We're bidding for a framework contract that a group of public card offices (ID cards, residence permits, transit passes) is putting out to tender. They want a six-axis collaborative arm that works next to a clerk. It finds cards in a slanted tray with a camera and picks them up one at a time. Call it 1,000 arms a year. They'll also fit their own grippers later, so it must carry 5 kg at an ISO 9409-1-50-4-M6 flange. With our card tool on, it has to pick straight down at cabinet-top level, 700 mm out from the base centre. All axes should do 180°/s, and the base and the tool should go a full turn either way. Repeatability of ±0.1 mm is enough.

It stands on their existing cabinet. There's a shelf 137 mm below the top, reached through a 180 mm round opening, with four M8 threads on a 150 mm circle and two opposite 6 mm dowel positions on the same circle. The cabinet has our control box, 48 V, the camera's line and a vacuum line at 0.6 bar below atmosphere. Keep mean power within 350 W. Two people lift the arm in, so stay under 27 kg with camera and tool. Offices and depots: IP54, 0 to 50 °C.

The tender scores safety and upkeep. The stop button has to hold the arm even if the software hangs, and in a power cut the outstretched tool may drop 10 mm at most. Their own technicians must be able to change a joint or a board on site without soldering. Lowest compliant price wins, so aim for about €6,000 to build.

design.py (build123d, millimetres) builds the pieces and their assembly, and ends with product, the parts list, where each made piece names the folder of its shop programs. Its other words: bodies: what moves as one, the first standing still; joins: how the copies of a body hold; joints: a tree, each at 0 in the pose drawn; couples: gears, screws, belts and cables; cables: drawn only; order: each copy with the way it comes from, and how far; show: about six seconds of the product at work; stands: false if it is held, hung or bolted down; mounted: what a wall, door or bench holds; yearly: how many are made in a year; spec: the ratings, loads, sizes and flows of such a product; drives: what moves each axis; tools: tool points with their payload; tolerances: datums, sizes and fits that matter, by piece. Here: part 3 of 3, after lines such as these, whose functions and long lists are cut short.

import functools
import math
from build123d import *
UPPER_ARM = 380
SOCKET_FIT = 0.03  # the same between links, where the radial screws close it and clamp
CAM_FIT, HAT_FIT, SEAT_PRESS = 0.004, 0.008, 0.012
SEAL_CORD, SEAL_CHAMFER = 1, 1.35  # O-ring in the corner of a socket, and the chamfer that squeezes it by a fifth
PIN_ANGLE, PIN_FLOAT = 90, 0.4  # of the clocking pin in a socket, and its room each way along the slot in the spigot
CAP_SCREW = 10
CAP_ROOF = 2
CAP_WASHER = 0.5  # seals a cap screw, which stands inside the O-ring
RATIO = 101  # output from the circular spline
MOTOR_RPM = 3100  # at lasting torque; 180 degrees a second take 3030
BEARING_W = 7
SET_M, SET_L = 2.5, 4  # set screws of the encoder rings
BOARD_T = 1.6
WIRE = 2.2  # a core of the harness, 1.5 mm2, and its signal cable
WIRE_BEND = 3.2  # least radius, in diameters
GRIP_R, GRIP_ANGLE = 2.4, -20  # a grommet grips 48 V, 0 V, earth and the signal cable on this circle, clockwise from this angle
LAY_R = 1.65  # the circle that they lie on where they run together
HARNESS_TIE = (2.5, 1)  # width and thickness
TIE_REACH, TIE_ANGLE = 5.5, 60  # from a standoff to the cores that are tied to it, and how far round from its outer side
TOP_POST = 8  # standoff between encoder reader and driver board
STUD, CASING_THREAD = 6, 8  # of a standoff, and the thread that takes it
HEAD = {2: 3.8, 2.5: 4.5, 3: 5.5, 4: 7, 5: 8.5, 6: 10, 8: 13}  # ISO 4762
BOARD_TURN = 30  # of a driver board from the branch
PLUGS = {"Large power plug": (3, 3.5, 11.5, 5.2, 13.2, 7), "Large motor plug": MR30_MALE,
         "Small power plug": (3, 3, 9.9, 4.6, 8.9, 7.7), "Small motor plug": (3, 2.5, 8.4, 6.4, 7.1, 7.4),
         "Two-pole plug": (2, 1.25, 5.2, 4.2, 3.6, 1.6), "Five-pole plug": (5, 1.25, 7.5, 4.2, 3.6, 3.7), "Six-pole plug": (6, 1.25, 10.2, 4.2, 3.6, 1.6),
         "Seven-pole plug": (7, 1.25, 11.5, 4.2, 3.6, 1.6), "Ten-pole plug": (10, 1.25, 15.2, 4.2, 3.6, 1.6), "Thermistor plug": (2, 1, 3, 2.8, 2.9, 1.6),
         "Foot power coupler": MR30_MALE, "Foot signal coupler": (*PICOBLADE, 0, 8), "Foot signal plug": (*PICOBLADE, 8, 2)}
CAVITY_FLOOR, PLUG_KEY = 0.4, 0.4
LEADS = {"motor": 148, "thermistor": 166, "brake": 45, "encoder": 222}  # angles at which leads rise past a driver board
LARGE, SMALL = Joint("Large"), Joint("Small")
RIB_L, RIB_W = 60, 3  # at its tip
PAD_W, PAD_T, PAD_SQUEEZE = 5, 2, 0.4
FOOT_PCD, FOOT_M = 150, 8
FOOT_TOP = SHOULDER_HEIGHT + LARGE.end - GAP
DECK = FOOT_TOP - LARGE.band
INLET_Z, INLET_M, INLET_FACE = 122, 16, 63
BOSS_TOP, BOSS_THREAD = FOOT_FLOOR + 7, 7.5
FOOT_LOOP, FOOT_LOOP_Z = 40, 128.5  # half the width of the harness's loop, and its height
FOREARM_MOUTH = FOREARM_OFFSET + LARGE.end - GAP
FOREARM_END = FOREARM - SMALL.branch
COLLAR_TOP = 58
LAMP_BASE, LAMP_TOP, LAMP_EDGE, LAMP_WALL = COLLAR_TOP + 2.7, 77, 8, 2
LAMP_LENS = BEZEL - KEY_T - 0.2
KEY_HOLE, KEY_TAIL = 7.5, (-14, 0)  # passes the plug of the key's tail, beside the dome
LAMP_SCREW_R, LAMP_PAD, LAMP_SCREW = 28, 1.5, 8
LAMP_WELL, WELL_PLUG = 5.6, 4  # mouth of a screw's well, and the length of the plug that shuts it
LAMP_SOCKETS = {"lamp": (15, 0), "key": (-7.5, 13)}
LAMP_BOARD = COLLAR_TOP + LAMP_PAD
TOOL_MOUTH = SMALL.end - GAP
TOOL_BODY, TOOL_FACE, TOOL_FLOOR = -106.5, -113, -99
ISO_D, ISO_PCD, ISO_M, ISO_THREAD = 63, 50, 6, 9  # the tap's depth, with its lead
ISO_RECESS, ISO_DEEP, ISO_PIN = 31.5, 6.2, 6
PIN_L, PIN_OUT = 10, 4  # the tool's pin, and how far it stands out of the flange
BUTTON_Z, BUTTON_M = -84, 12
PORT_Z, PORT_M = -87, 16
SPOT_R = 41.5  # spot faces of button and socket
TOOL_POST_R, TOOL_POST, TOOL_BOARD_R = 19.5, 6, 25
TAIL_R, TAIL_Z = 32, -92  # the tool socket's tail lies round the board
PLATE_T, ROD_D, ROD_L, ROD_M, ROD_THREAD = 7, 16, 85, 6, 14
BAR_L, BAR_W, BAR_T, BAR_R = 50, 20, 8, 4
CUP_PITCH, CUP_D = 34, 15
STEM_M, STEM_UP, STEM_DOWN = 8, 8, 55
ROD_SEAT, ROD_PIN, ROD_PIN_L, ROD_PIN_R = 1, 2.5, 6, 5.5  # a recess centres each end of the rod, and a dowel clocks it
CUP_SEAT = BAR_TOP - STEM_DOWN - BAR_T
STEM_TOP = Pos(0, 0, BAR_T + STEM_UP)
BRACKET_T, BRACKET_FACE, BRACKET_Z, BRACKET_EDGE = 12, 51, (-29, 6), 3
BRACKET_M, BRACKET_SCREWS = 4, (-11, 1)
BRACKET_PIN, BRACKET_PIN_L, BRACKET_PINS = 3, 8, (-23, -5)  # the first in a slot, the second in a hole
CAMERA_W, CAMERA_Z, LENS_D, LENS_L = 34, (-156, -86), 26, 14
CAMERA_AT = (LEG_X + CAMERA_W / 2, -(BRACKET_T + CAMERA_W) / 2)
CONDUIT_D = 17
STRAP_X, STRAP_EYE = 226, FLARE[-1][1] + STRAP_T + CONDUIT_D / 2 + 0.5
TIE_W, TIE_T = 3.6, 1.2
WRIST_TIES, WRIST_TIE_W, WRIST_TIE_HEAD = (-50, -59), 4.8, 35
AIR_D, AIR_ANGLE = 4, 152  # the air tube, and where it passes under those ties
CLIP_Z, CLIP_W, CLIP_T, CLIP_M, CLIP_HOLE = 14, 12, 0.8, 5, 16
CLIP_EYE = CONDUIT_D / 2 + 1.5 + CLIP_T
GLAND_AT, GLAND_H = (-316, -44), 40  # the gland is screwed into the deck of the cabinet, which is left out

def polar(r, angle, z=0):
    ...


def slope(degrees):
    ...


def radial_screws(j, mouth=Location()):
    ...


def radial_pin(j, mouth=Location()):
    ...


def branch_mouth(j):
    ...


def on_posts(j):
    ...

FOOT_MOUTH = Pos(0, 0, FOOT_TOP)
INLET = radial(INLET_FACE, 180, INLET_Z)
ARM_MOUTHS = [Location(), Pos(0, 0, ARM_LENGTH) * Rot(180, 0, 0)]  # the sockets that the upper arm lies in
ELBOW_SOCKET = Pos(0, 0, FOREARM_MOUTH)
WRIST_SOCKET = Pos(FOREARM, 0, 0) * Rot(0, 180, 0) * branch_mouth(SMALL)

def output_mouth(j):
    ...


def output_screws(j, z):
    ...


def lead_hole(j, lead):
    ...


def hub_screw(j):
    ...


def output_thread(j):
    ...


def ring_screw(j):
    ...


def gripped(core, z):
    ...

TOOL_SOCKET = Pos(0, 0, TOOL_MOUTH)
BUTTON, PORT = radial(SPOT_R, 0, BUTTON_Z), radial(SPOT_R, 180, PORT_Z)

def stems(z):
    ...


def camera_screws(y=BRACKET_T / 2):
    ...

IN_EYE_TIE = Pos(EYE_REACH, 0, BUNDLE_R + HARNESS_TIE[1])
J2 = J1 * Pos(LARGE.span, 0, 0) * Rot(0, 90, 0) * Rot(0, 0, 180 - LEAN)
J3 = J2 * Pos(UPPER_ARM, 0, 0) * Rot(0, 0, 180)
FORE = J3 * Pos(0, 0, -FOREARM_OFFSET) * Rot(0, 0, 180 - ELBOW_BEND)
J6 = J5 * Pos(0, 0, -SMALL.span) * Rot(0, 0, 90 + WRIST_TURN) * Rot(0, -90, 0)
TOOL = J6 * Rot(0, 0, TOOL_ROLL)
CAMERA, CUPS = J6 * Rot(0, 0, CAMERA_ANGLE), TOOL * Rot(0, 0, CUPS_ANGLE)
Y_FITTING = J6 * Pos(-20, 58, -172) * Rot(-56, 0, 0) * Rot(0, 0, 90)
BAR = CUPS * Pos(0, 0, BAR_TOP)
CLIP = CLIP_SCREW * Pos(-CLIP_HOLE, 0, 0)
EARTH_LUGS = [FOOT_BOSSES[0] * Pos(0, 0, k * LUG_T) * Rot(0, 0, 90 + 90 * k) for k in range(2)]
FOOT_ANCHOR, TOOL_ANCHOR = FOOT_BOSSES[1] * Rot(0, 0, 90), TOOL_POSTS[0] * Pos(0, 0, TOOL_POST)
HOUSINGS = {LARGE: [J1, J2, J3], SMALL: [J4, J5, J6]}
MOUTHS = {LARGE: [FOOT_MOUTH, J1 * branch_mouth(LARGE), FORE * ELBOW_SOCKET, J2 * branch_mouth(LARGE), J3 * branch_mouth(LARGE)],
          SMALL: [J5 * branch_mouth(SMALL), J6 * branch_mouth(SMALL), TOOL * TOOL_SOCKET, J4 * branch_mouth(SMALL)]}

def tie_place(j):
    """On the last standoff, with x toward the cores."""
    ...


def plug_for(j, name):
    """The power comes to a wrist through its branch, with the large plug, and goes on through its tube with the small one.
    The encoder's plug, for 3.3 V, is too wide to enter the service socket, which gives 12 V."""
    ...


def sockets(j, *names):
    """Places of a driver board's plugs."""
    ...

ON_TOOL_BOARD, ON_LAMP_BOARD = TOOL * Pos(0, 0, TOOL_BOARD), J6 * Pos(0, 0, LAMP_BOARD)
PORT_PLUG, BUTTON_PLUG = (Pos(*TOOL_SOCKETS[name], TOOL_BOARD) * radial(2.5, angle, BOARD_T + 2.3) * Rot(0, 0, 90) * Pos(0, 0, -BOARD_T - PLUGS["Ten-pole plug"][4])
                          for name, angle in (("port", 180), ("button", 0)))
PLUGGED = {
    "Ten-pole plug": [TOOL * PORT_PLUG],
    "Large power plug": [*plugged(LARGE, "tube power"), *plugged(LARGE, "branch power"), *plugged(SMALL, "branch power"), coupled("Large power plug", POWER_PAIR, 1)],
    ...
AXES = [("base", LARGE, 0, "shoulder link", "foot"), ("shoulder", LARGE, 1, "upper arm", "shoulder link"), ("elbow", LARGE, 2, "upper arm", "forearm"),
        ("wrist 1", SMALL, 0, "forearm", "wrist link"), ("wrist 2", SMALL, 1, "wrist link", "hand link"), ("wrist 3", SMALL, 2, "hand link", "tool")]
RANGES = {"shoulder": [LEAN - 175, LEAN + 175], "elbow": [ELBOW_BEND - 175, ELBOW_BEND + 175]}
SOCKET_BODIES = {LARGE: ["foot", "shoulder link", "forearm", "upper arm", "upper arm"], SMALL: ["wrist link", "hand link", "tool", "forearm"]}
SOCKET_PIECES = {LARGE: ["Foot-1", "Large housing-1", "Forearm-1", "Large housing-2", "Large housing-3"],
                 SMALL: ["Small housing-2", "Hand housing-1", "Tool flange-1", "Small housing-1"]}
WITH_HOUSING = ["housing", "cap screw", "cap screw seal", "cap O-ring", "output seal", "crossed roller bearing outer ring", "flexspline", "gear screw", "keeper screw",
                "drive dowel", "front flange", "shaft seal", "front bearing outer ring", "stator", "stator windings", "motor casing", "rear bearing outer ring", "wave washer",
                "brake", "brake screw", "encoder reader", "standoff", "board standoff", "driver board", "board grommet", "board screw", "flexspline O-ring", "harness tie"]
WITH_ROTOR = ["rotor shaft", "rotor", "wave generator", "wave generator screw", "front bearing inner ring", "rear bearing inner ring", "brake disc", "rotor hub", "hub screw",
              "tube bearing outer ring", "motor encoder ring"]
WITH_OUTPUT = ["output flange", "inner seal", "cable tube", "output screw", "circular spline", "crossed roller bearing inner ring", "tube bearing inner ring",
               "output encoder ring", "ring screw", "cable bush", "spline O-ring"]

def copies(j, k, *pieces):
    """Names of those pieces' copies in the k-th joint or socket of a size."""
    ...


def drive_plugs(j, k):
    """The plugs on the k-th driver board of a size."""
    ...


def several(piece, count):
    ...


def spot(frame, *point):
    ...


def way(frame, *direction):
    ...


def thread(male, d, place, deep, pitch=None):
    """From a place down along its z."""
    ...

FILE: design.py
def made(name, material, finish, **more):
    return {name: {"folder": name.lower().replace(" ", "_"), "material": material, "finish": finish, **more}}


def bought(name, what, material, finish, grams, **more):
    return {name: {"bought": what, "material": material, "finish": finish, "grams": grams, **more}}


def screw(name, m, length, standard="ISO4762"):
    return {name: {"bought": f"{standard} M{m}x{length}", "finish": "blackened steel"}}


def standoff(name, length):
    threads = [thread(True, 3, Location(), STUD), thread(False, 3, Pos(0, 0, length), min(6, length - 0.3))]
    return bought(name, f"male-female hexagon standoff M3 x {length} + {STUD}, 5.5 across flats, brass", "brass C360", "brass", round(0.2 * length + 0.1, 1), threads=threads)


WHITE, SILVER, ALLOY = "#f1f1f3 paint", "#b4b6bb paint", "aluminium 6061-T6"


def joint_pieces(j):
    n, pick, steel = j.name, j.pick, "bearing steel 100Cr6"
    gear = f"strain wave reducer, {pick('high-torque ', '')}hat unit {j.size} with crossed roller bearing, {RATIO} to 1, {j.mean} N m mean, {j.peak} peak"
    motor = (f"frameless torque motor {j.stator_d} x {j.stack_l}, bore {j.rotor_bore}, {j.torque} N m, 48 V, wound for {pick(MOTOR_RPM, 4000)} rpm, {pick(15, 5.5)} A, "
             "10k thermistor in the windings")
    brake = f"spring-applied brake {j.brake} N m, 48 V, {pick(8, 4)} W, bore {j.rear_bearing[0]}, {j.brake_d} x {j.brake_t}"
    steady = "thin section bearing {} x {} x {}, radial, shielded, {}".format(*j.tube_bearing, pick("6704", "6701"))
    pressed = "thin section bearing {} x {} x {}, radial, sealed, C4, {}"  # the thin rings follow their tight seats, so all rotor bearings have C4 clearance
    front = pressed.format(*j.front_bearing, pick("3.4 kN", "6805"))
    rear = pressed.format(*j.rear_bearing, pick("2.9 kN", "6804"))
    return {
        **made(f"{n} housing", "aluminium A356", WHITE, inside="aluminium"),
        **made(f"{n} cap", "aluminium A380", SILVER),
        **made(f"{n} trim band", "stainless spring steel 301", "stainless steel", flexible=True),
        **made(f"{n} output flange", ALLOY, "aluminium"),
        **made(f"{n} cable tube", ALLOY, "aluminium"),
        **made(f"{n} front flange", ALLOY, "aluminium"),
        **made(f"{n} motor casing", ALLOY, "aluminium"),
        **made(f"{n} rotor shaft", "alloy steel 42CrMo4", "steel"),
        **made(f"{n} rotor hub", "stainless steel 304", "stainless steel"),
        **made(f"{n} driver board", "FR4", "green"),
        # The gear's own lip seal and the O-rings between its rings are left out
        **bought(f"{n} circular spline", gear, "ductile iron", "steel", pick(188, 65)),
        **bought(f"{n} flexspline", gear, "alloy steel 42CrMo4", "steel", pick(108, 52)),
        **bought(f"{n} wave generator", gear, steel, "steel", pick(168, 55)),
        **bought(f"{n} crossed roller bearing outer ring", gear, steel, "steel", pick(432, 184)),
        **bought(f"{n} crossed roller bearing inner ring", gear, steel, "steel", pick(290, 147),
                 threads=[thread(False, j.m, place, output_thread(j)) for place in output_screws(j, j.race)]),
        **bought(f"{n} stator", motor, "electrical steel M270-35A", "steel", pick(214, 68)),
        **bought(f"{n} stator windings", motor, "copper", "copper", pick(168, 70)),
        **bought(f"{n} rotor", motor, "steel C45", "nickel", pick(148, 54)),
        **bought(f"{n} front bearing inner ring", front, steel, "steel", pick(12, 8)),
        **bought(f"{n} front bearing outer ring", front, steel, "steel", pick(21, 14)),
        **bought(f"{n} rear bearing inner ring", rear, steel, "steel", pick(10, 7)),
        **bought(f"{n} rear bearing outer ring", rear, steel, "steel", pick(16, 11)),
        **bought(f"{n} wave washer", f"wave washer {j.washer[1]} x {j.washer[0]} x {j.washer[2]}, {pick(75, 50)} N at {j.washer[3]} high", "spring steel", "blackened steel",
                 pick(1.6, 0.8), flexible=True),
        **bought(f"{n} brake", brake, "mild steel S235", "zinc steel", pick(365, 100)),
        **bought(f"{n} brake disc", brake, "steel C45", "blackened steel", pick(35, 15)),
        **bought(f"{n} tube bearing inner ring", steady, steel, "steel", pick(2.2, 1.2)),
        **bought(f"{n} tube bearing outer ring", steady, steel, "steel", pick(3.7, 1.9)),
        **bought(f"{n} motor encoder ring", f"magnetic ring for absolute encoder {j.ring_d} x {j.ring_bore}", "stainless steel 430", "black plastic", pick(21, 9)),
        **bought(f"{n} output encoder ring", f"magnetic ring for absolute encoder {j.ring_d} x {j.tube_bearing[0]}, with hub", "stainless steel 430", "black plastic",
                 pick(29, 16), threads=[thread(False, SET_M, ring_screw(j), SET_L)]),
        **bought(f"{n} encoder reader", f"two-sided absolute encoder reader for rings of {j.ring_d}, 17 bit, with non-volatile turn counter, 3.3 V, SPI", "FR4",
                 "#1c3f8f plastic", pick(9, 6)),
        **bought(f"{n} cable bush", f"flanged cable bush {j.tube_bore} x {j.bush_d} x {j.bush_l}, nylon", "PA6", "white plastic", pick(0.55, 0.3)),
        **bought(f"{n} board grommet", f"split grommet for a hole of {j.board_hole}, four cables of {WIRE}", "rubber NBR", "black rubber", pick(1.6, 0.7), flexible=True),
        **bought(f"{n} harness tie", f"cable tie {HARNESS_TIE[0]} x 100, heat-stabilised nylon, 80 N", "PA6", "black plastic", 0.15, flexible=True),
        **bought(f"{n} output seal", f"rotary lip seal {j.spigot} x {j.seal_d} x {j.seal_w}, NBR", "rubber NBR", "black rubber", pick(8, 4)),
        **bought(f"{n} shaft seal", f"rotary lip seal {j.front_bearing[0]} x {j.shaft_seal_d} x 4, FKM", "rubber FKM", "#5a3a28 rubber", pick(3, 1.5)),
        **bought(f"{n} inner seal", "rotary lip seal {} x {} x {}, FKM".format(*j.inner_seal), "rubber FKM", "#5a3a28 rubber", pick(1.4, 0.6)),
        f"{n} drive dowel": {"bought": f"ISO2338 {j.m}x{j.dowel_l}"},
        f"{n} cap O-ring": {"bought": f"ORING {2 * j.o_ring_r - j.cord:g}x{j.cord}"},
        f"{n} spline O-ring": {"bought": f"ORING {2 * j.spline_ring_r - j.cord:g}x{j.cord}"},
        f"{n} flexspline O-ring": {"bought": f"ORING {2 * j.hat_ring_r - j.cord:g}x{j.cord}"},
        f"{n} socket O-ring": {"bought": f"ORING {j.spigot - 2 * SEAL_CORD}x{SEAL_CORD}"},
        **bought(f"{n} cap screw seal", f"sealing washer {j.cap_m + 0.1} x {HEAD[j.cap_m]} x {CAP_WASHER}, soft aluminium", "aluminium 1050-H14", "aluminium", pick(0.022, 0.014)),
        **bought(f"{n} clocking pin", f"pull dowel {j.m} m6 x {j.pin_l}, tapped M{j.pin_thread}", steel, "steel", pick(0.85, 0.36)),
        **standoff(f"{n} standoff", j.post_l), **standoff(f"{n} board standoff", TOP_POST),
        **screw(f"{n} cap screw", j.cap_m, CAP_SCREW), **screw(f"{n} output screw", j.m, j.output_l), **screw(f"{n} gear screw", j.m, j.gear_l),
        **screw(f"{n} wave generator screw", j.wave_m, j.wave_l), **screw(f"{n} brake screw", 3, j.brake_l), **screw(f"{n} board screw", 3, 6),
        **screw(f"{n} keeper screw", j.keeper_m, j.keeper_l), **screw(f"{n} radial screw", j.m, j.radial_l, "ISO10642"),
        **screw(f"{n} hub screw", SET_M, SET_L, "ISO4026"), **screw(f"{n} ring screw", SET_M, SET_L, "ISO4026")}


PIECES = {
    **joint_pieces(LARGE), **joint_pieces(SMALL),
    **made("Foot", "aluminium A356", WHITE, inside="aluminium"),
    **made("Upper arm", "aluminium A356", WHITE, inside="aluminium"),
    **made("Forearm", "aluminium A356", WHITE, inside="aluminium"),
    **made("Hand housing", "aluminium A356", WHITE, inside="aluminium"),
    **made("Lamp collar", "aluminium A380", SILVER),
    **made("Light ring", "PC", "#d5e4f2 plastic"),
    **made("Lamp gasket", "foam", "black rubber"),  # closed cell
    **made("Lamp board", "FR4", "white"),
    **made("Tool board", "FR4", "green"),
    **made("Tool flange", ALLOY, "aluminium"),
    **made("Tool plate", ALLOY, "aluminium"),
    **made("Tool rod", ALLOY, "aluminium"),
    **made("Cup bar", ALLOY, "aluminium"),
    **made("Camera bracket", ALLOY, "aluminium"),
    **bought("Arm cable socket", "circular panel plug, 2 x 20 A + earth + 5 signals, M16 x 1.5 thread, IP67", "brass C360", "nickel", 32,
             threads=[thread(True, INLET_M, Location(), 9, 1.5)]),
    **bought("Tool socket", "M12 panel socket, 12 pins, M16 x 1.5 thread, IP67", "brass C360", "nickel", 14, threads=[thread(True, PORT_M, Location(), 8, 1.5)]),
    **bought("Teach button", "panel push button 12 mm, flat, 24 V 50 mA, IP67", "stainless steel 304", "stainless steel", 6, threads=[thread(True, BUTTON_M, Location(), 8, 1)]),
    **bought("Membrane key", "self-adhesive membrane key 46 mm with tail, 24 V 20 mA", "PET", "#2b2e33 plastic", 2),

    **bought("Camera", "smart camera 34 x 34 x 70, 24 V 4 W, Ethernet, with lens", "aluminium 6063-T6", "#c8262c paint", 130,
             threads=[thread(False, 3, place, 6) for place in camera_screws(-BRACKET_T / 2)]),
    **bought("Camera lens", "smart camera 34 x 34 x 70, 24 V 4 W, Ethernet, with lens", "aluminium 6063-T6", "black plastic", 20),
    **bought("Cup stem", "level compensator for suction cups, M8 x 1, M5 ports", "brass C360", "nickel", 26,
             threads=[thread(True, STEM_M, STEM_TOP, BAR_T + STEM_UP, 1), thread(False, 5, STEM_TOP, 5.5), thread(False, 5, Pos(0, 0, -STEM_DOWN) * Rot(180, 0, 0), 5.5)]),
    **bought("Push-in fitting", "push-in fitting M5, for tube 4", "brass C360", "nickel", 7.7, threads=[thread(True, 5, Location(), 4)]),
    **bought("Cup fitting", f"flat suction cup {CUP_D}, NBR, with M5 nipple", "brass C360", "nickel", 2, threads=[thread(True, 5, Pos(0, 0, 4.5), 4.5)]),
    **bought("Suction cup", f"flat suction cup {CUP_D}, NBR, with M5 nipple", "rubber NBR", "black rubber", 0.6),
    **bought("Y fitting", "push-in Y fitting, for tube 4", "PBT-GF30", "white plastic", 5),
    **bought("Conduit holder", f"clip for arms of 82, with eye for conduit {CONDUIT_D}", "PA6", "black plastic", 13, flexible=True),
    **bought("Conduit clip", f"P-clip {CONDUIT_D} mm, band {CLIP_W} wide, rubber-lined steel, M{CLIP_M}", "steel DC01", "zinc steel", 8.8),
    **bought("Holder tie", f"cable tie {TIE_W} x 370", "PA6", "black plastic", 1.3, flexible=True),
    **bought("Cable tie", f"cable tie {WRIST_TIE_W} x 370, nylon, 220 N", "PA6", "black plastic", 2, flexible=True),
    **bought("Eye tie", f"cable tie {HARNESS_TIE[0]} x 110, screw eye M3, nylon, 80 N", "PA6", "black plastic", 0.2, flexible=True),
    **bought("Thermal pad", f"thermal gap pad {RIB_L} x {PAD_W} x {PAD_T}, 6 W/mK, 40 Shore 00, insulating, self-adhesive on one side", "silicone", "#8fa3b8 rubber", 1.5),
    **bought("Well plug", f"tapered plug for a hole of {LAMP_WELL}, silicone", "silicone", "#d5e4f2 rubber", 0.12, flexible=True),
    **bought("Conduit gland", f"conduit gland for conduit {CONDUIT_D}", "PA6", "black plastic", 24),
    **bought("Large power plug", "MR30 plug, female, 3 poles, keyed, 15 A lasting, 30 A peak", "PA6", "#e8c21a plastic", 0.5),
    **bought("Large motor plug", "MR30 plug, male, 3 poles, keyed, 15 A lasting, 30 A peak", "PA6", "#e8c21a plastic", 0.8),
    **bought("Coupler tie", f"cable tie {HARNESS_TIE[0]} x 110, screw eye M3, nylon, 80 N", "PA6", "black plastic", 0.3, flexible=True),
    **bought("Foot power coupler", "MR30 plug, male, 3 poles, keyed, 15 A lasting, 30 A peak", "PA6", "#e8c21a plastic", 0.8),
    **bought("Foot signal coupler", "PicoBlade in-line plug, male, 5 poles, keyed, 1 A", "PA6", "white plastic", 0.25),
    **bought("Foot signal plug", "PicoBlade plug, female, 5 poles, keyed, 1 A", "PA6", "white plastic", 0.07),
    **bought("Small power plug", "Micro-Fit+ plug, 3 poles, keyed, crimp contacts that unpin, 13 A lasting", "PA6", "black plastic", 0.4),
    **bought("Small motor plug", "Nano-Fit plug, 3 poles, keyed, 8 A", "PA6", "black plastic", 0.5),
    **bought("Two-pole plug", "JST GH plug, 2 poles, keyed, 1 A", "PBT-GF30", "white plastic", 0.1),
    **bought("Five-pole plug", "JST GH plug, 5 poles, keyed, 1 A", "PBT-GF30", "white plastic", 0.13),
    **bought("Thermistor plug", "JST SH plug, 2 poles, keyed, 1 A", "PBT-GF30", "white plastic", 0.03),
    **bought("Six-pole plug", "JST GH plug, 6 poles, keyed, 1 A", "PBT-GF30", "white plastic", 0.15),
    **bought("Seven-pole plug", "JST GH plug, 7 poles, keyed, 1 A", "PBT-GF30", "white plastic", 0.16),
    **bought("Ten-pole plug", "JST GH plug, 10 poles, keyed, 1 A", "PBT-GF30", "white plastic", 0.2),
    "Tool pin": {"bought": f"ISO2338 {ISO_PIN}x{PIN_L}"},
    "Bracket dowel": {"bought": f"ISO2338 {BRACKET_PIN}x{BRACKET_PIN_L}"},
    "Rod dowel": {"bought": f"ISO2338 {ROD_PIN}x{ROD_PIN_L}"},
    **bought("Foot earth lug", "flag ring terminal M3, for 1.5 mm2", "copper", "tin", 0.6), **standoff("Tool standoff", TOOL_POST),
    **screw("Foot earth screw", 3, 8), **screw("Lamp screw", 2.5, LAMP_SCREW), **screw("Tool board screw", 3, 6), **screw("Camera screw", 3, 16),
    **screw("Eye tie screw", 3, 6), **screw("Bracket screw", BRACKET_M, 16), **screw("Clip screw", CLIP_M, 10), **screw("Rod screw", ROD_M, 16), **screw("Tool screw", ISO_M, 14)}

TOOL_PLUGS = ["Small power plug-4", "Five-pole plug-13", "Two-pole plug-8", "Ten-pole plug-1"]
FOOT_PLUGS = ["Foot power coupler-1", "Foot signal coupler-1", "Large power plug-10", "Foot signal plug-1"]
LAMP_PLUGS, SERVICE_PLUG = ["Two-pole plug-7", "Six-pole plug-2"], "Six-pole plug-1"
BODIES = {
    "foot": ["Foot-1", "Arm cable socket-1", *several("Foot earth lug", 2), "Foot earth screw-1", *FOOT_PLUGS, "Eye tie-1", "Eye tie screw-1",
             "Coupler tie-1", "Eye tie screw-3", "Conduit gland-1"],
    "shoulder link": ["Large cap-1", "Thermal pad-1"],
    "upper arm": ["Upper arm-1", "Large cap-2", "Large cap-3", "Thermal pad-2", "Thermal pad-3", "Conduit holder-1", *several("Holder tie", 2)],
    "forearm": ["Forearm-1", "Small cap-1"],
    "wrist link": ["Small cap-2"],
    "hand link": ["Lamp collar-1", "Lamp board-1", "Lamp gasket-1", "Light ring-1", "Membrane key-1", *LAMP_PLUGS, SERVICE_PLUG,
                  "Camera bracket-1", "Camera-1", "Camera lens-1", "Conduit clip-1", "Clip screw-1",
                  *[copy for piece in ("Cable tie", "Bracket screw", "Bracket dowel") for copy in several(piece, 2)],
                  *[copy for piece in ("Lamp screw", "Well plug", "Camera screw") for copy in several(piece, 3)]],
    "tool": ["Tool flange-1", "Tool board-1", "Teach button-1", "Tool socket-1", "Tool pin-1", "Tool plate-1", "Tool rod-1", "Cup bar-1", "Y fitting-1",
             *several("Tool screw", 4), *TOOL_PLUGS, *several("Tool standoff", 4), *several("Tool board screw", 2), "Eye tie-2", "Eye tie screw-2",
             *[copy for piece in ("Rod screw", "Rod dowel", "Cup stem", "Push-in fitting", "Cup fitting", "Suction cup") for copy in several(piece, 2)]]}
# Screws in metal that turn or shake (all but those of caps, lamp and boards) go in with medium thread lock, which is no join here
JOINS = [["Membrane key-1", "Light ring-1", "glue"], *[[plug, "Light ring-1", "press"] for plug in several("Well plug", 3)],
         *[[dowel, "Tool rod-1", "press"] for dowel in several("Rod dowel", 2)],
         ["Conduit holder-1", "Upper arm-1", "clamp"], *[[tie, "Conduit holder-1", "tie"] for tie in several("Holder tie", 2)],
         *[[tie, "Hand housing-1", "tie"] for tie in several("Cable tie", 2)], *[[dowel, "Hand housing-1", "press"] for dowel in several("Bracket dowel", 2)],
         *[["Coupler tie-1", coupler, "tie"] for coupler in FOOT_PLUGS[:2]],
         *[[pad, lid, "glue"] for pad, lid in zip(several("Thermal pad", 3), several("Large cap", 3))]]
SEATS = [("stator", "motor casing", "glue"), ("rotor", "rotor shaft", "glue"), ("cable tube", "output flange", "glue"), ("motor encoder ring", "rotor hub", "glue"),
         ("front bearing inner ring", "rotor shaft", "press"), ("rear bearing inner ring", "rotor shaft", "press"), ("front bearing outer ring", "front flange", "press"),
         ("tube bearing outer ring", "rotor hub", "press"), ("shaft seal", "front flange", "press"), ("output seal", "housing", "press"),
         ("inner seal", "output flange", "press"), ("drive dowel", "motor casing", "press"), ("cable bush", "cable tube", "press"), ("board grommet", "driver board", "press")]
JOINTS, COUPLES, DRIVES = [], [], []
for name, j, k, case, output in AXES:
    frame, rides = HOUSINGS[j][k], name in ("base", "shoulder")  # the first two housings ride on their outputs
    line = {"type": "hinge", "at": spot(frame, 0, 0, 0), "axis": way(frame, 0, 0, 1)}
    BODIES[case] += copies(j, k, *WITH_HOUSING) + drive_plugs(j, k)
    BODIES[output] += copies(j, k, *WITH_OUTPUT)
    BODIES[f"{name} rotor"] = copies(j, k, *WITH_ROTOR)
    JOINS += [[*copies(j, k, a, b), how] for a, b, how in SEATS] + [[*copies(j, k, "harness tie"), copies(j, k, "standoff")[-1], "tie"]]
    JOINTS += [{"name": name, "on": output if rides else case, "moves": case if rides else output, **line, "range": RANGES.get(name, [-360, 360])},
               {"name": f"{name} rotor", "on": case, "moves": f"{name} rotor", **line}]
    COUPLES.append({"follows": f"{name} rotor", "drive": name, "ratio": -RATIO if rides else RATIO, "between": copies(j, k, "wave generator", "circular spline"), "unit": True})
    DRIVES.append({"joint": name, "by": copies(j, k, "stator", "rotor"), "rated": j.rated, "peak": j.peak, "speed": 180, "brake": True})
for j in (LARGE, SMALL):
    for k, (body, socket) in enumerate(zip(SOCKET_BODIES[j], SOCKET_PIECES[j])):
        BODIES[body] += copies(j, k, "radial screw", "clocking pin", "trim band", "socket O-ring")
        JOINS.append([*copies(j, k, "trim band"), socket, "clamp"])  # rolled tighter than its seat, behind the lip; it shuts the pin in


# ---------------------------------------------------------------- order of assembly
def put(names, frame=Location(), side=1, travel=60):
    """Along the frame's z, from that side."""
    return {"put": [names] if isinstance(names, str) else names, "from": way(frame, 0, 0, side), "travel": travel}


def build_joint(name, j, k):
    """The drive is built on the bench, goes into its housing from the output end, and gets its flange and its board there.
    The ring's set screw is reached through the branch."""
    frame = HOUSINGS[j][k]
    first = lambda piece: {"put": copies(j, k, piece)}
    front = lambda *pieces: put(copies(j, k, *pieces), frame, -1, 170)
    rear = lambda *pieces: put(copies(j, k, *pieces), frame, 1, 110)
    return [
        {"group": f"{name} front flange", "steps": [first("front flange"), front("shaft seal"), front("flexspline O-ring")]},
        {"group": f"{name} shaft", "steps": [
            first("rotor shaft"), front("front bearing outer ring", "front bearing inner ring"), rear("rear bearing outer ring", "rear bearing inner ring")]},
        {"group": f"{name} hub", "steps": [first("rotor hub"), front("tube bearing outer ring", "tube bearing inner ring"), rear("motor encoder ring")]},
        # The rotor is bonded on its shaft beforehand; as a part of the bought motor it goes in with the stator here
        {"group": f"{name} drive", "steps": [
            first("motor casing"), front("drive dowel"), front("wave washer"), front("stator", "stator windings", "rotor"),
            put(f"@{name} shaft", frame, -1, 130), put(f"@{name} front flange", frame, -1),
            front("crossed roller bearing outer ring", "crossed roller bearing inner ring", "flexspline", "circular spline", "wave generator"),
            front("keeper screw"), front("wave generator screw"), rear("brake", "brake disc"), rear("brake screw"),
            put(f"@{name} hub", frame), put(copies(j, k, "hub screw"), frame * hub_screw(j), 1, 8), rear("standoff"), rear("encoder reader"), rear("board standoff")]},
        {"group": f"{name} output", "steps": [first("output flange"), rear("inner seal"), rear("cable tube"), front("cable bush"), rear("spline O-ring")]},
        {"group": f"{name} joint", "steps": [
            first("housing"), put(f"@{name} drive", frame, -1, 140), front("gear screw"), front("output seal"), put(f"@{name} output", frame, -1, 150),
            front("output screw"), rear("output encoder ring"), put(copies(j, k, "ring screw"), frame * ring_screw(j), 1, 8), rear("driver board"), rear("board screw"),
            rear("board grommet"), {"put": copies(j, k, "harness tie"), "in_place": "tied"}]}]


def mount(j, k, link, side):
    """O-ring, link, pin, radial screws and trim band of a socket. Side 1: the spigot comes into the socket, -1: the socket over the spigot.
    The harness is led in and its tie is drawn tight while the socket is still open, on the slack of its loop."""
    mouth = MOUTHS[j][k]
    return [put(copies(j, k, "socket O-ring"), mouth, side, 20), put(link, mouth, side, 30), put(copies(j, k, "clocking pin"), radial_pin(j, mouth), 1, 14),
            *[put(name, place, 1, 14) for name, place in zip(copies(j, k, "radial screw"), radial_screws(j, mouth))],
            {"put": copies(j, k, "trim band"), "in_place": "opened"}]


def close(j, k, cap_name):
    return [put(names, HOUSINGS[j][k], 1, 40) for names in (drive_plugs(j, k), copies(j, k, "cap O-ring"), cap_name, copies(j, k, "cap screw seal"),
                                                               copies(j, k, "cap screw"))]


ORDER = [
    *[step for name, j, k, *_ in AXES for step in build_joint(name, j, k)],
    {"group": "tool end", "steps": [
        {"put": ["Tool flange-1"]}, put(several("Tool standoff", 3), TOOL), put("Tool board-1", TOOL), put(several("Tool board screw", 2), TOOL),
        put("Tool standoff-4", TOOL), put("Eye tie-2", TOOL), put("Eye tie screw-2", TOOL),
        put("Teach button-1", TOOL * BUTTON), put("Tool socket-1", TOOL * PORT), put("Tool pin-1", TOOL, -1),
        put(TOOL_PLUGS[:2], TOOL), put(TOOL_PLUGS[2], TOOL * BUTTON_PLUG, 1, 4), put(TOOL_PLUGS[3], TOOL * PORT_PLUG, 1, 4)]},
    {"group": "suction head", "steps": [
        {"put": ["Cup bar-1"]}, put(several("Cup stem", 2), TOOL, -1), put(several("Push-in fitting", 2), TOOL),
        *[put([f"Cup fitting-{n}", f"Suction cup-{n}"], TOOL, -1) for n in (1, 2)]]},
    {"group": "tool stem", "steps": [
        {"put": ["Tool rod-1"]}, put("Rod dowel-1", TOOL), put("Rod dowel-2", TOOL, -1), put("Tool plate-1", TOOL), put("Rod screw-1", TOOL)]},
    {"group": "lamp ring", "steps": [{"put": ["Light ring-1"]}, put("Membrane key-1", J6)]},
    {"group": "camera", "steps": [
        {"put": ["Camera bracket-1"]}, put(["Camera-1", "Camera lens-1"], CAMERA * camera_screws()[0], -1), put(several("Camera screw", 3), CAMERA * camera_screws()[0], 1, 14)]},
    {"put": ["Foot-1"]}, put("Arm cable socket-1", INLET), put("Foot earth lug-1"), put("Foot earth lug-2"), put("Foot earth screw-1"), put("Eye tie-1"), put("Eye tie screw-1"),
    put("Coupler tie-1"), put("Eye tie screw-3"), put(FOOT_PLUGS[:2], INLET, 1, 8), put(FOOT_PLUGS[2:], INLET, -1, 8),
    *[{"group": f"large cap {n}", "steps": [{"put": [f"Large cap-{n}"]}, put(f"Thermal pad-{n}", frame, -1)]} for n, frame in enumerate(HOUSINGS[LARGE], 1)],
    *mount(LARGE, 0, "@base joint", 1), *mount(LARGE, 1, "@shoulder joint", 1), *mount(LARGE, 3, "Upper arm-1", 1), *mount(LARGE, 4, "@elbow joint", -1),
    *mount(LARGE, 2, "Forearm-1", -1), *mount(SMALL, 3, "@wrist 1 joint", -1), *mount(SMALL, 0, "@wrist 2 joint", -1), *mount(SMALL, 1, "@wrist 3 joint", -1),
    *mount(SMALL, 2, "@tool end", -1),
    *[step for _, j, k, *_ in AXES[:-1] for step in close(j, k, j.pick(f"@large cap {k + 1}", f"Small cap-{k + 1}"))],
    put(SERVICE_PLUG, J6), *close(SMALL, 2, "Lamp collar-1"),
    # The key's tail is long enough to be plugged in with the ring held aside
    *[put(names, J6, 1, 30) for names in ("Lamp board-1", LAMP_PLUGS, "Lamp gasket-1", "@lamp ring", several("Lamp screw", 3), several("Well plug", 3))],
    put(several("Bracket dowel", 2), CLIP, 1, 10), put("@camera", CLIP, 1, 30), put(several("Bracket screw", 2), CLIP, 1, 20),
    *[{"put": [tie], "in_place": "tied"} for tie in several("Cable tie", 2)],
    put("@tool stem", TOOL, -1), put(several("Tool screw", 4), TOOL, -1, 30),
    put("@suction head", TOOL, -1), put("Rod screw-2", TOOL, -1), put("Y fitting-1", Y_FITTING),
    {"put": ["Conduit holder-1"], "in_place": "opened"}, *[{"put": [tie], "in_place": "tied"} for tie in several("Holder tie", 2)],
    put("Conduit clip-1", CLIP, 1, 10), put("Clip screw-1", CLIP, 1, 14), put("Conduit gland-1")]


# ---------------------------------------------------------------- cables
def cable(d, finish, *corners):
    """Through corners (body, point), each rounded to the least radius, or to a wider one that follows the point."""
    points = [Vector(*corner[1]) for corner in corners]
    ways = [(b - a).normalized() for a, b in zip(points, points[1:])]
    through = [(corners[0][0], points[0], ways[0])]
    for (body, _, *wide), point, before, after in zip(corners[1:], points[1:], ways, ways[1:]):
        lead = max([WIRE_BEND * d, *wide]) * slope(before.get_angle(after) / 2)
        through += [(body, point - before * lead, before), (body, point + after * lead, after)]
    through.append((corners[-1][0], points[-1], ways[-1]))
    spaced = [through[0], *[b for a, b in zip(through, through[1:]) if (b[1] - a[1]).length > 0.7]]
    return {"d": d, "finish": finish, "through": [[body, [round(v, 2) for v in point], [round(v, 3) for v in heading]] for body, point, heading in spaced]}


def hose(d, finish, *corners, straight=0):
    """Hangs in a smooth curve that touches the middle of each stretch between corners; it may run on straight past the last."""
    points = [Vector(*point) for _, point in corners]
    ways = [(b - a).normalized() for a, b in zip(points, points[1:])]
    middles = [points[0], *[(a + b) / 2 for a, b in zip(points[1:-2], points[2:-1])], points[-1]]
    bodies = [body for body, _ in corners[:-2] + corners[-1:]]
    if straight:
        bodies, middles, ways = bodies + bodies[-1:], middles + [points[-1] + ways[-1] * straight], ways + ways[-1:]
    return {"d": d, "finish": finish, "through": [[body, [round(v, 1) for v in point], [round(v, 3) for v in heading]] for body, point, heading in zip(bodies, middles, ways)]}


def leg(body, frame, *points):
    return [(body, spot(frame, *point)) for point in points]


def bundle(core, body, frame, angle, *corners):
    """The way of one core where the four run together. They start along z, with the first at that angle; a corner's fourth number is the radius of a wide bend."""
    points = [Vector(corner[:3]) for corner in corners]
    ways = [(b - a).normalized() for a, b in zip(points, points[1:])]
    places = [points[0] + polar(LAY_R, angle + 90 * core)]
    for point, before, after in zip(points[1:], ways, ways[1:] + ways[-1:]):
        mitre = before + after
        places.append(places[-1] + before * ((point - places[-1]).dot(mitre) / before.dot(mitre)))
    return [(body, spot(frame, *place), *corner[3:]) for place, corner in zip(places, corners)]


TURN = WIRE_BEND * WIRE + 0.1  # the room that a core takes to turn square


def in_plug(name, side=0):
    """Where a wire ends in a plug, so many poles to one side."""
    _, pitch, _, _, socket, _ = PLUGS[name]
    return side * pitch, 0, BOARD_T + socket + CAVITY_FLOOR - 0.1


def past_plug(name, side=0, run=TURN, rise=0):
    """Where that wire turns: so far behind the plug, and so far toward its key."""
    _, pitch, _, _, socket, high = PLUGS[name]
    return side * pitch, rise, BOARD_T + socket + high + run


def from_plug(body, place, name, side=0, run=TURN):
    return leg(body, place, in_plug(name, side), past_plug(name, side, run))


def socket_pin(j, name, side=0):
    """Where a wire ends on a driver board."""
    return spot(sockets(j, name)[0], *in_plug(plug_for(j, name), side))


def terminal(axis, end, core):
    """Place, plug and pole of a core: 48 V, 0 V and earth in the power plug, the signal cable in its own."""
    _, j, k, *_ = AXES[axis]
    name, side = (f"{end} power", 1 - core) if core < 3 else (f"{end} bus", 0)
    return HOUSINGS[j][k] * sockets(j, name)[0], plug_for(j, name), side


def tube_leg(axis, core, onward):
    """From the driver board through its grommet, and loose down the cable tube to the corners beyond it."""
    _, j, k, case, _ = AXES[axis]
    board, (place, plug, side) = HOUSINGS[j][k] * on_posts(j), terminal(axis, "tube", core)
    start = from_plug(case, place, plug, side) + leg(case, place, past_plug(plug, side, rise=2 * TURN)) * (core < 3)
    top = spot(board.inverse(), *start[-1][1])[2]
    (x, y, z), angle = spot(board.inverse(), *onward[0][1]), GRIP_ANGLE - 90 * core
    twist = (math.degrees(math.atan2(y, x)) - angle + 180) % 360 - 180
    return [*start, *leg(case, board, gripped(core, top), gripped(core, -4), *[polar(LAY_R + 0.2, angle + twist * n / 3, z * n / 3) for n in (1, 2)]), *onward]


def branch_leg(axis, core):
    """From the mouth of the branch round the loop, up through the tie, and past the driver board's edge to its plugs."""
    _, j, k, case, _ = AXES[axis]
    frame, (place, plug, side) = HOUSINGS[j][k], terminal(axis, "branch", core)
    (x, y, z), level, r = spot(tie_place(j), TIE_REACH, 0, 0), j.back + 4, j.loop_r
    low, high, wide = j.loop_low, j.loop_low + 2 * r, r - 2 * LAY_R
    loop = [(-r, level), (-r, low, level - low - TURN - 2 * LAY_R), (r, low, wide), (r, high, r - TURN - 2 * LAY_R), (0, high), (0, 0)]
    run = bundle(core, case, frame, BOARD_TURN - 35, (x, y, z + 4), (x, y, level), *[(j.loop_x, *corner) for corner in loop], (j.branch, 0, 0))
    if core < 3:
        return [*run[::-1], *from_plug(case, place, plug, side, 1.5 * TURN)[::-1]]
    top, edge = past_plug(plug)[2], (2.5, -j.board_r - 3.5)
    return [*run[::-1], *leg(case, frame * on_posts(j), (*edge, -2), (*edge, top)), *from_plug(case, place, plug)[::-1]]


def foot_leg(core):
    """From the base's cable tube once round the foot and through its tie to the plugs. The loop lets the base joint be held 200 over the foot."""
    r, high, (x, y, low) = FOOT_LOOP, FOOT_LOOP_Z, (FOOT_ANCHOR * IN_EYE_TIE).position
    plug, side = ("Large power plug", 1 - core) if core < 3 else ("Foot signal plug", 0)
    run = bundle(-core, "foot", Location(), 0, (0, 0, FOOT_TOP), (0, 0, high), (0, r, high), (-r, r, high, 0.7 * r), (-r, -r, high, 0.9 * r), (r, -r, high - 6, 0.7 * r),
                 (r, y, low), (x - 3, y, low))
    return [*run, *from_plug("foot", PLUGGED[plug][-1], plug, side, 3)[::-1]]


def tool_leg(core):
    """From wrist 3's cable tube once round the tool flange and through its tie to the plugs. The loop lets the flange be held 100 off its spigot."""
    high, (x, y, z) = SMALL.nose - 8.5, (TOOL_ANCHOR * IN_EYE_TIE).position
    (plug, side), beyond = ("Small power plug", 1 - core) if core < 3 else ("Five-pole plug", 0), 2.5 * (core == 1)
    run = bundle(-core, "tool", TOOL, 45, (0, 0, TOOL_MOUTH), (0, 0, high), (-17, 15, high), (-29, -6, high, 14), (-14, -26, high, 18), (x, -22, high, 17),
                 (x, y - 14, z), (x, y + 10.5 + beyond, z))
    end = from_plug("tool", PLUGGED[plug][-1], plug, side, TURN + beyond)
    return [*run, *leg("tool", ON_TOOL_BOARD, (2, y + 10.5, past_plug(plug)[2])) * (core == 3), *end[::-1]]


def harness(core, finish):
    """One core from the foot to the tool board, in seven lengths; the drive rail ends at wrist 3. Each length is made and tested on the bench. The plugs pass
    the large cable tubes whole; at a wrist the small power plug's contacts pass bare, and are pushed into their housing beyond the tube.
    A joint's turn is taken by the whole length between the board's grommet and the next tie: the cores twist in the tube, and the loop winds and unwinds."""
    forearm = [*bundle(-core, "forearm", FORE, 195, (0, 0, FOREARM_MOUTH - 20), (0, 0, 0, 50), (FOREARM_END / 2, 0, 0)), *branch_leg(3, core)]
    lengths = [tube_leg(0, core, foot_leg(core)), tube_leg(1, core, branch_leg(0, core)),
               [*branch_leg(1, core)[::-1], *leg("upper arm", J2, (UPPER_ARM / 2, 0, (6, 2, -6, -2)[core])), *branch_leg(2, core)],
               tube_leg(2, core, forearm), tube_leg(3, core, branch_leg(4, core)), tube_leg(4, core, branch_leg(5, core)), tube_leg(5, core, tool_leg(core))]
    return [cable(WIRE, finish, *corners) for corners in (lengths if core else lengths[:-1])]


def inlet_tail(core, finish):
    """From the foot's socket to a coupler; the earth goes by way of its two lugs. Couplers and lugs pass the socket's threaded hole, so it is wired before it is screwed in."""
    plug, side = ("Foot power coupler", core - 1) if core < 3 else ("Foot signal coupler", 0)
    y = (-1.5, 1.5, 4.5, -4.5)[core]
    start, end = leg("foot", INLET, (0, y, -12), (0, y, -17)), from_plug("foot", PLUGGED[plug][0], plug, side, TURN + 1)[::-1]
    if core != 2:
        return [cable(WIRE, finish, *start, *end)]
    first, second = (leg("foot", lug, (0, 5.2, 5), (0, 5.2, rise)) for lug, rise in zip(EARTH_LUGS, (INLET_Z - BOSS_TOP, 19)))
    return [cable(WIRE, finish, *start, *first[::-1]), cable(WIRE, finish, *second, *end)]


def port_tail():
    """From the tool socket once round the tool board. The plug goes endwise through the threaded hole, and hangs out of the flange while the socket is screwed in."""
    d, back, end = 2, 11 - SPOT_R, from_plug("tool", TOOL * PORT_PLUG, "Ten-pole plug")[::-1]
    out, (home, _, z) = back + TURN, spot(PORT_PLUG, *past_plug("Ten-pole plug"))
    loop = [polar(TAIL_R, angle, TAIL_Z) for angle in range(-105, 121, 45)]
    return cable(d, "grey plastic", *leg("tool", TOOL, (back, -3, z), (out, -3, z), (out, -21, z), *loop, (home, 13, z)), *end)


def drive_leads(axis):
    """Three phases, the brake's pair and the leads of thermistor and encoder rise round the edge of the board to their sockets."""
    _, j, k, case, _ = AXES[axis]
    frame, run, coil = HOUSINGS[j][k], (j.board_r + j.rim_r) / 2, j.stack + j.stack_l + j.coil

    def lead(d, finish, socket, side, *start):
        x, y, z = socket_pin(j, socket, side)
        angle, top = LEADS[socket] - side * j.pick(5, 9), j.board + past_plug(plug_for(j, socket), run=WIRE_BEND * j.phase)[2]
        return cable(d, finish, *leg(case, frame, *start[:-1], polar(run, angle, start[-1]), polar(run, angle, top), (x, y, top), (x, y, z)))

    holes = [spot(lead_hole(j, "motor"), *polar(0.6 * j.phase, LEADS["motor"] + turn))[:2] for turn in (-120, 0, 120)]
    sensor = spot(lead_hole(j, "thermistor"), 0, 0, 0)[:2]
    brake, reader = j.back + j.brake_t - 4, j.reader + BOARD_T + 1.8
    return [*[lead(j.phase, finish, "motor", side, (*hole, coil), (*hole, j.back + 4), j.back + 18)
              for side, hole, finish in zip((-1, 0, 1), holes, ("#d8b400 plastic", "#1f5fbf plastic", "#7a4a20 plastic"))],
            lead(1, "white plastic", "thermistor", 0, (*sensor, coil), (*sensor, j.back + 4), j.back + 18),
            *[lead(1, "black plastic", "brake", side, polar(j.brake_d / 2, LEADS["brake"] - side * j.pick(5, 9), brake), brake) for side in (-0.5, 0.5)],
            lead(1.3, "grey plastic", "encoder", 0, polar(j.ring_d / 2 + 7.5, LEADS["encoder"], reader), reader)]


CORE_COLOURS = ("red plastic", "black plastic", "#9bb11e plastic", "#5b2d8e plastic")
SERVICE = socket_pin(SMALL, "service")
LAMP_ENDS, LAMP_LEADS = LAMP_BOARD + in_plug("Six-pole plug")[2], LAMP_LENS - LAMP_WALL - 3
UNDER_COLLAR = COLLAR_TOP - CAP_ROOF - 1
CABLES = [
    *[wire for core, finish in enumerate(CORE_COLOURS) for wire in inlet_tail(core, finish) + harness(core, finish)],
    *[wire for axis in range(6) for wire in drive_leads(axis)],
    cable(1.3, "grey plastic", *leg("hand link", J6, SERVICE, (*SERVICE[:2], UNDER_COLLAR), (0, 0, UNDER_COLLAR), (0, 0, LAMP_LEADS), (*LAMP_SOCKETS["lamp"], LAMP_LEADS),
                                    (*LAMP_SOCKETS["lamp"], LAMP_ENDS))),
    *[cable(0.5, "clear", *leg("hand link", J6 * Pos(side, 0, 0), (*KEY_TAIL, LAMP_LENS), *[(*corner, LAMP_LEADS) for corner in (KEY_TAIL, (-14, -22), (-21, -22), (-21, 13))],
                               (*LAMP_SOCKETS["key"], LAMP_LEADS), (*LAMP_SOCKETS["key"], LAMP_ENDS))) for side in (-0.6, 0.6)],
    port_tail(),
    *[cable(0.8, finish, *leg("tool", TOOL, (SPOT_R - 11, 2 * side - 2, BUTTON_Z - 2), (28.5, 2 * side - 2, BUTTON_Z - 2)),
            *leg("tool", TOOL * BUTTON_PLUG, Vector(in_plug("Two-pole plug", side)) + (0, 0, 3), in_plug("Two-pole plug", side)))
      for side, finish in ((-0.5, "white plastic"), (0.5, "black plastic"))],
    # Conduit
    hose(CONDUIT_D, "#26272b plastic",
         *leg("foot", Location(), (*GLAND_AT, 0), (*GLAND_AT, DECK - 40), (*GLAND_AT, DECK + 50), (-350, -10, 250), (-438, 55, 252), (-500, 12, 313), (-440, -52, 370)),
         *leg("shoulder link", Location(), (-200, -66, 345), (0, 20, 322), (118, 52, 346)),
         *leg("upper arm", J2, (STRAP_X - 35, STRAP_EYE, 0), (STRAP_X + 35, STRAP_EYE, 0)),
         *leg("upper arm", J3, (62, -88, -14), polar(88, -118, -25), polar(85, -180, -25), polar(90, -240, -25)),
         *leg("forearm", FORE, (140, 55, 83)), *leg("hand link", J6, (-27, -42, 116)),
         *leg("hand link", CLIP, (0, 62, CLIP_EYE), (0, CLIP_W / 2, CLIP_EYE)), straight=1.5 * CLIP_W),
    hose(7, "black rubber", *leg("hand link", CLIP, (0, -CLIP_W, CLIP_EYE + 2.5), (0, -58, CLIP_EYE + 2.5)),
         *leg("hand link", CAMERA * Pos(CAMERA_AT), (-20, -14, -52), (-4, -50, -70), (0, -44, -122), (0, -CAMERA_W / 2, -122))),
    hose(AIR_D, "#2a6fe0 plastic", *leg("hand link", CLIP, (-2, -CLIP_W, CLIP_EYE - 4), (-2, -CLIP_W - 10, CLIP_EYE - 4)),
         *leg("hand link", J6, *[polar(SMALL.r + AIR_D / 2, AIR_ANGLE, z) for z in (-36, -46, -76)], (-36, 65, -78), (-20, 98, -76)),
         *leg("tool", J6, (-20, 95, -130)), *leg("tool", Y_FITTING, (0, 0, 38), (0, 0, 8))),
    *[hose(4, "clear", *leg("tool", Y_FITTING, (5 * side, 0, -8), (5 * side, 0, -28.5 + side / 2)),
           *leg("tool", BAR, bow, (side * CUP_PITCH / 2, 0, 45 + side), (side * CUP_PITCH / 2, 0, 12))) for side, bow in ((-1, (1, -17, 51)), (1, (27, -27, 50)))]]


def centring(j):
    """The fits that centre a wave generator in its gear. Each piece's pair is cut in one set-up."""
    seat, journal = ((j.front_bearing[1] - SEAT_PRESS) / 2, 0, j.journal - BEARING_W / 2), ((j.front_bearing[0] + j.tight) / 2, 0, j.journal - BEARING_W / 2)
    hat, cam = ((j.hat_bore - HAT_FIT) / 2, 0, j.front - 0.4), (j.cam_pilot / 2, 0, j.shaft - 2)
    return {f"{j.name} front flange": {"general": "ISO 2768-mK", "datums": [polar(j.gear_d / 2 - 0.8, 0, j.front), seat],
                                       "features": [{"at": seat, "size": "JS6"}, {"at": hat, "size": "js6", "position": 0.02}]},
            f"{j.name} rotor shaft": {"general": "ISO 2768-mK", "datums": [polar(j.land / 2 - 1, 0, j.shaft), journal],
                                      "features": [{"at": journal, "size": "js5"}, {"at": cam, "size": "js5", "position": 0.008}]}}


def link_fit(j, mouth, size, play=0):
    """The band of a socket's bore or, with its play, of the spigot in it."""
    return {"at": spot(mouth, *polar((j.spigot - play) / 2, -PIN_ANGLE, -j.band / 2)), "size": size}


# The radial screws can draw a socket's wall onto its spigot only across a close fit
LINK_FITS = {"Foot": [link_fit(LARGE, FOOT_MOUTH, "JS7")],
             **{f"{name} housing": [link_fit(j, branch_mouth(j), "JS7")] for name, j in (("Large", LARGE), ("Small", SMALL), ("Hand", SMALL))},
             **{f"{j.name} output flange": [link_fit(j, output_mouth(j), "js6", SOCKET_FIT)] for j in (LARGE, SMALL)},
             "Upper arm": [link_fit(LARGE, mouth, "js6", SOCKET_FIT) for mouth in ARM_MOUTHS],
             "Forearm": [link_fit(LARGE, ELBOW_SOCKET, "JS7"), link_fit(SMALL, WRIST_SOCKET, "js7", SOCKET_FIT)],
             "Tool flange": [link_fit(SMALL, TOOL_SOCKET, "JS7")]}

product = {
    "name": "White six-axis collaborative robot arm",
    "yearly": 1000,
    "pieces": PIECES,
    "bodies": BODIES,
    "joins": JOINS,
    "joints": JOINTS,
    "couples": COUPLES,
    "drives": DRIVES,
    "tools": [{"on": "Tool flange-1", "at": spot(TOOL, 0, 0, TOOL_FACE), "payload_kg": 5}],
    # The control box, which is left out, holds the 48 V supply, the fuses, the braking resistor and the stop button. From the foot's socket the harness passes
    # from driver board to driver board: a power plug with the drive rail (red), 0 V (black) and earth (green-yellow, bonded to each housing through a plated
    # screw hole of its board), and a five-core cable (violet) with the CAN FD pair and three 48 V lines.
    # - Drive rail, 48 V, 15 A lasting and 25 A peak, slow 15 A fuse: the bridges alone. Three phase wires a motor: large 15 A lasting and 24 peak, small 5.5 and 8;
    #   the three wrists draw 10 A, 15 at peak, through an MR30; a Micro-Fit+ (13 A) feeds two of them at most, 7 A and 10 at peak.
    # - Standby, 48 V, 0.45 A, 1 A fuse, never cut: each driver board makes 12 V and 3.3 V of it, for its controller, its encoder reader (grey screened lead;
    #   it counts turns through a stop), the thermistor in the windings (white lead; the drive trips at 110 C) and the one beside the bridge (it trips at 95 C).
    #   J6's service socket feeds the lamp board and reads the membrane key (12 V, 85 mA). The tool board makes 24 V, 0.5 A of it for the tool socket, behind a
    #   0.75 A resettable fuse, which still holds that when the board is hot, and reads the teach button.
    # - Release, 48 V, 0.75 A, 1 A fuse: the brakes alone (two black leads, 0.17 A at most), each through a low-side switch. A 33 V suppressor in series with
    #   each freewheel diode ends the coil's current quickly, whichever switch opens, so a brake closes in about 35 ms.
    # - Enable, 48 V, 2 mA, 1 A fuse: holds on the transistor that passes 12 V to a board's gate drivers.
    # The stop button opens release at once, and the drive rail and enable 0.3 s later, each by a contact of its own in a safety relay: the motors slow and hold
    # the arm while the brakes close (a category 1 stop). Motors that run on cannot feed release or enable, so the gates go dead and the springs close the brakes
    # whatever a controller does. In a power cut the outstretched tool drops about 4 mm. With the drive rail and enable off, a hold-to-run key on the pendant
    # closes release, and one brake at a time is let go to move the arm by hand. The box compares each joint's two encoders and opens the same contacts.
    # The camera (24 V, 4 W) and the vacuum come through the conduit.
    # The signal cable and the leads of encoders, thermistors, lamp and tool socket have several cores each and are drawn as one
    "cables": CABLES,
    "order": ORDER,
    "tolerances": {**centring(LARGE), **centring(SMALL), **{piece: {"features": fits} for piece, fits in LINK_FITS.items()}},
    "show": [{"move": {"shoulder": 14, "elbow": 8, "wrist 1": -6}, "seconds": 0.7},
             {"move": {"base": 45, "shoulder": 60, "elbow": 176, "wrist 1": 40, "wrist 2": 45, "wrist 3": 40}, "seconds": 1.9},
             {"move": {"base": 70, "shoulder": 15, "elbow": 20, "wrist 1": 5, "wrist 2": 0, "wrist 3": -40}, "seconds": 1.7},
             {"move": {"shoulder": 6, "elbow": 12}, "seconds": 0.6},
             {"move": {"base": 0, "shoulder": 0, "elbow": 0, "wrist 1": 0, "wrist 3": 0}, "seconds": 1.2}],
    "stands": False,
    "mounted": ["Foot-1"],  # the cabinet holds the conduit gland too, on its deck
    "spec": {"grams": 23500, "volts": 48, "watts": 350, "ip": 54, "celsius": [0, 50], "ambient": 50, "rpm": 3030,
             "mates": [["Tool flange-1", "PCD 50"], ["Foot-1", f"PCD {FOOT_PCD}"]],
             "flows": [{"of": "air", "bar": 0.6, "in": spot(CUPS * cup, 0, 0, -9.5), "out": spot(BAR * port, 0, 0, 14), "bore": 2}
                       for cup, port in zip(stems(CUP_SEAT), stems(STEM_UP))]}}
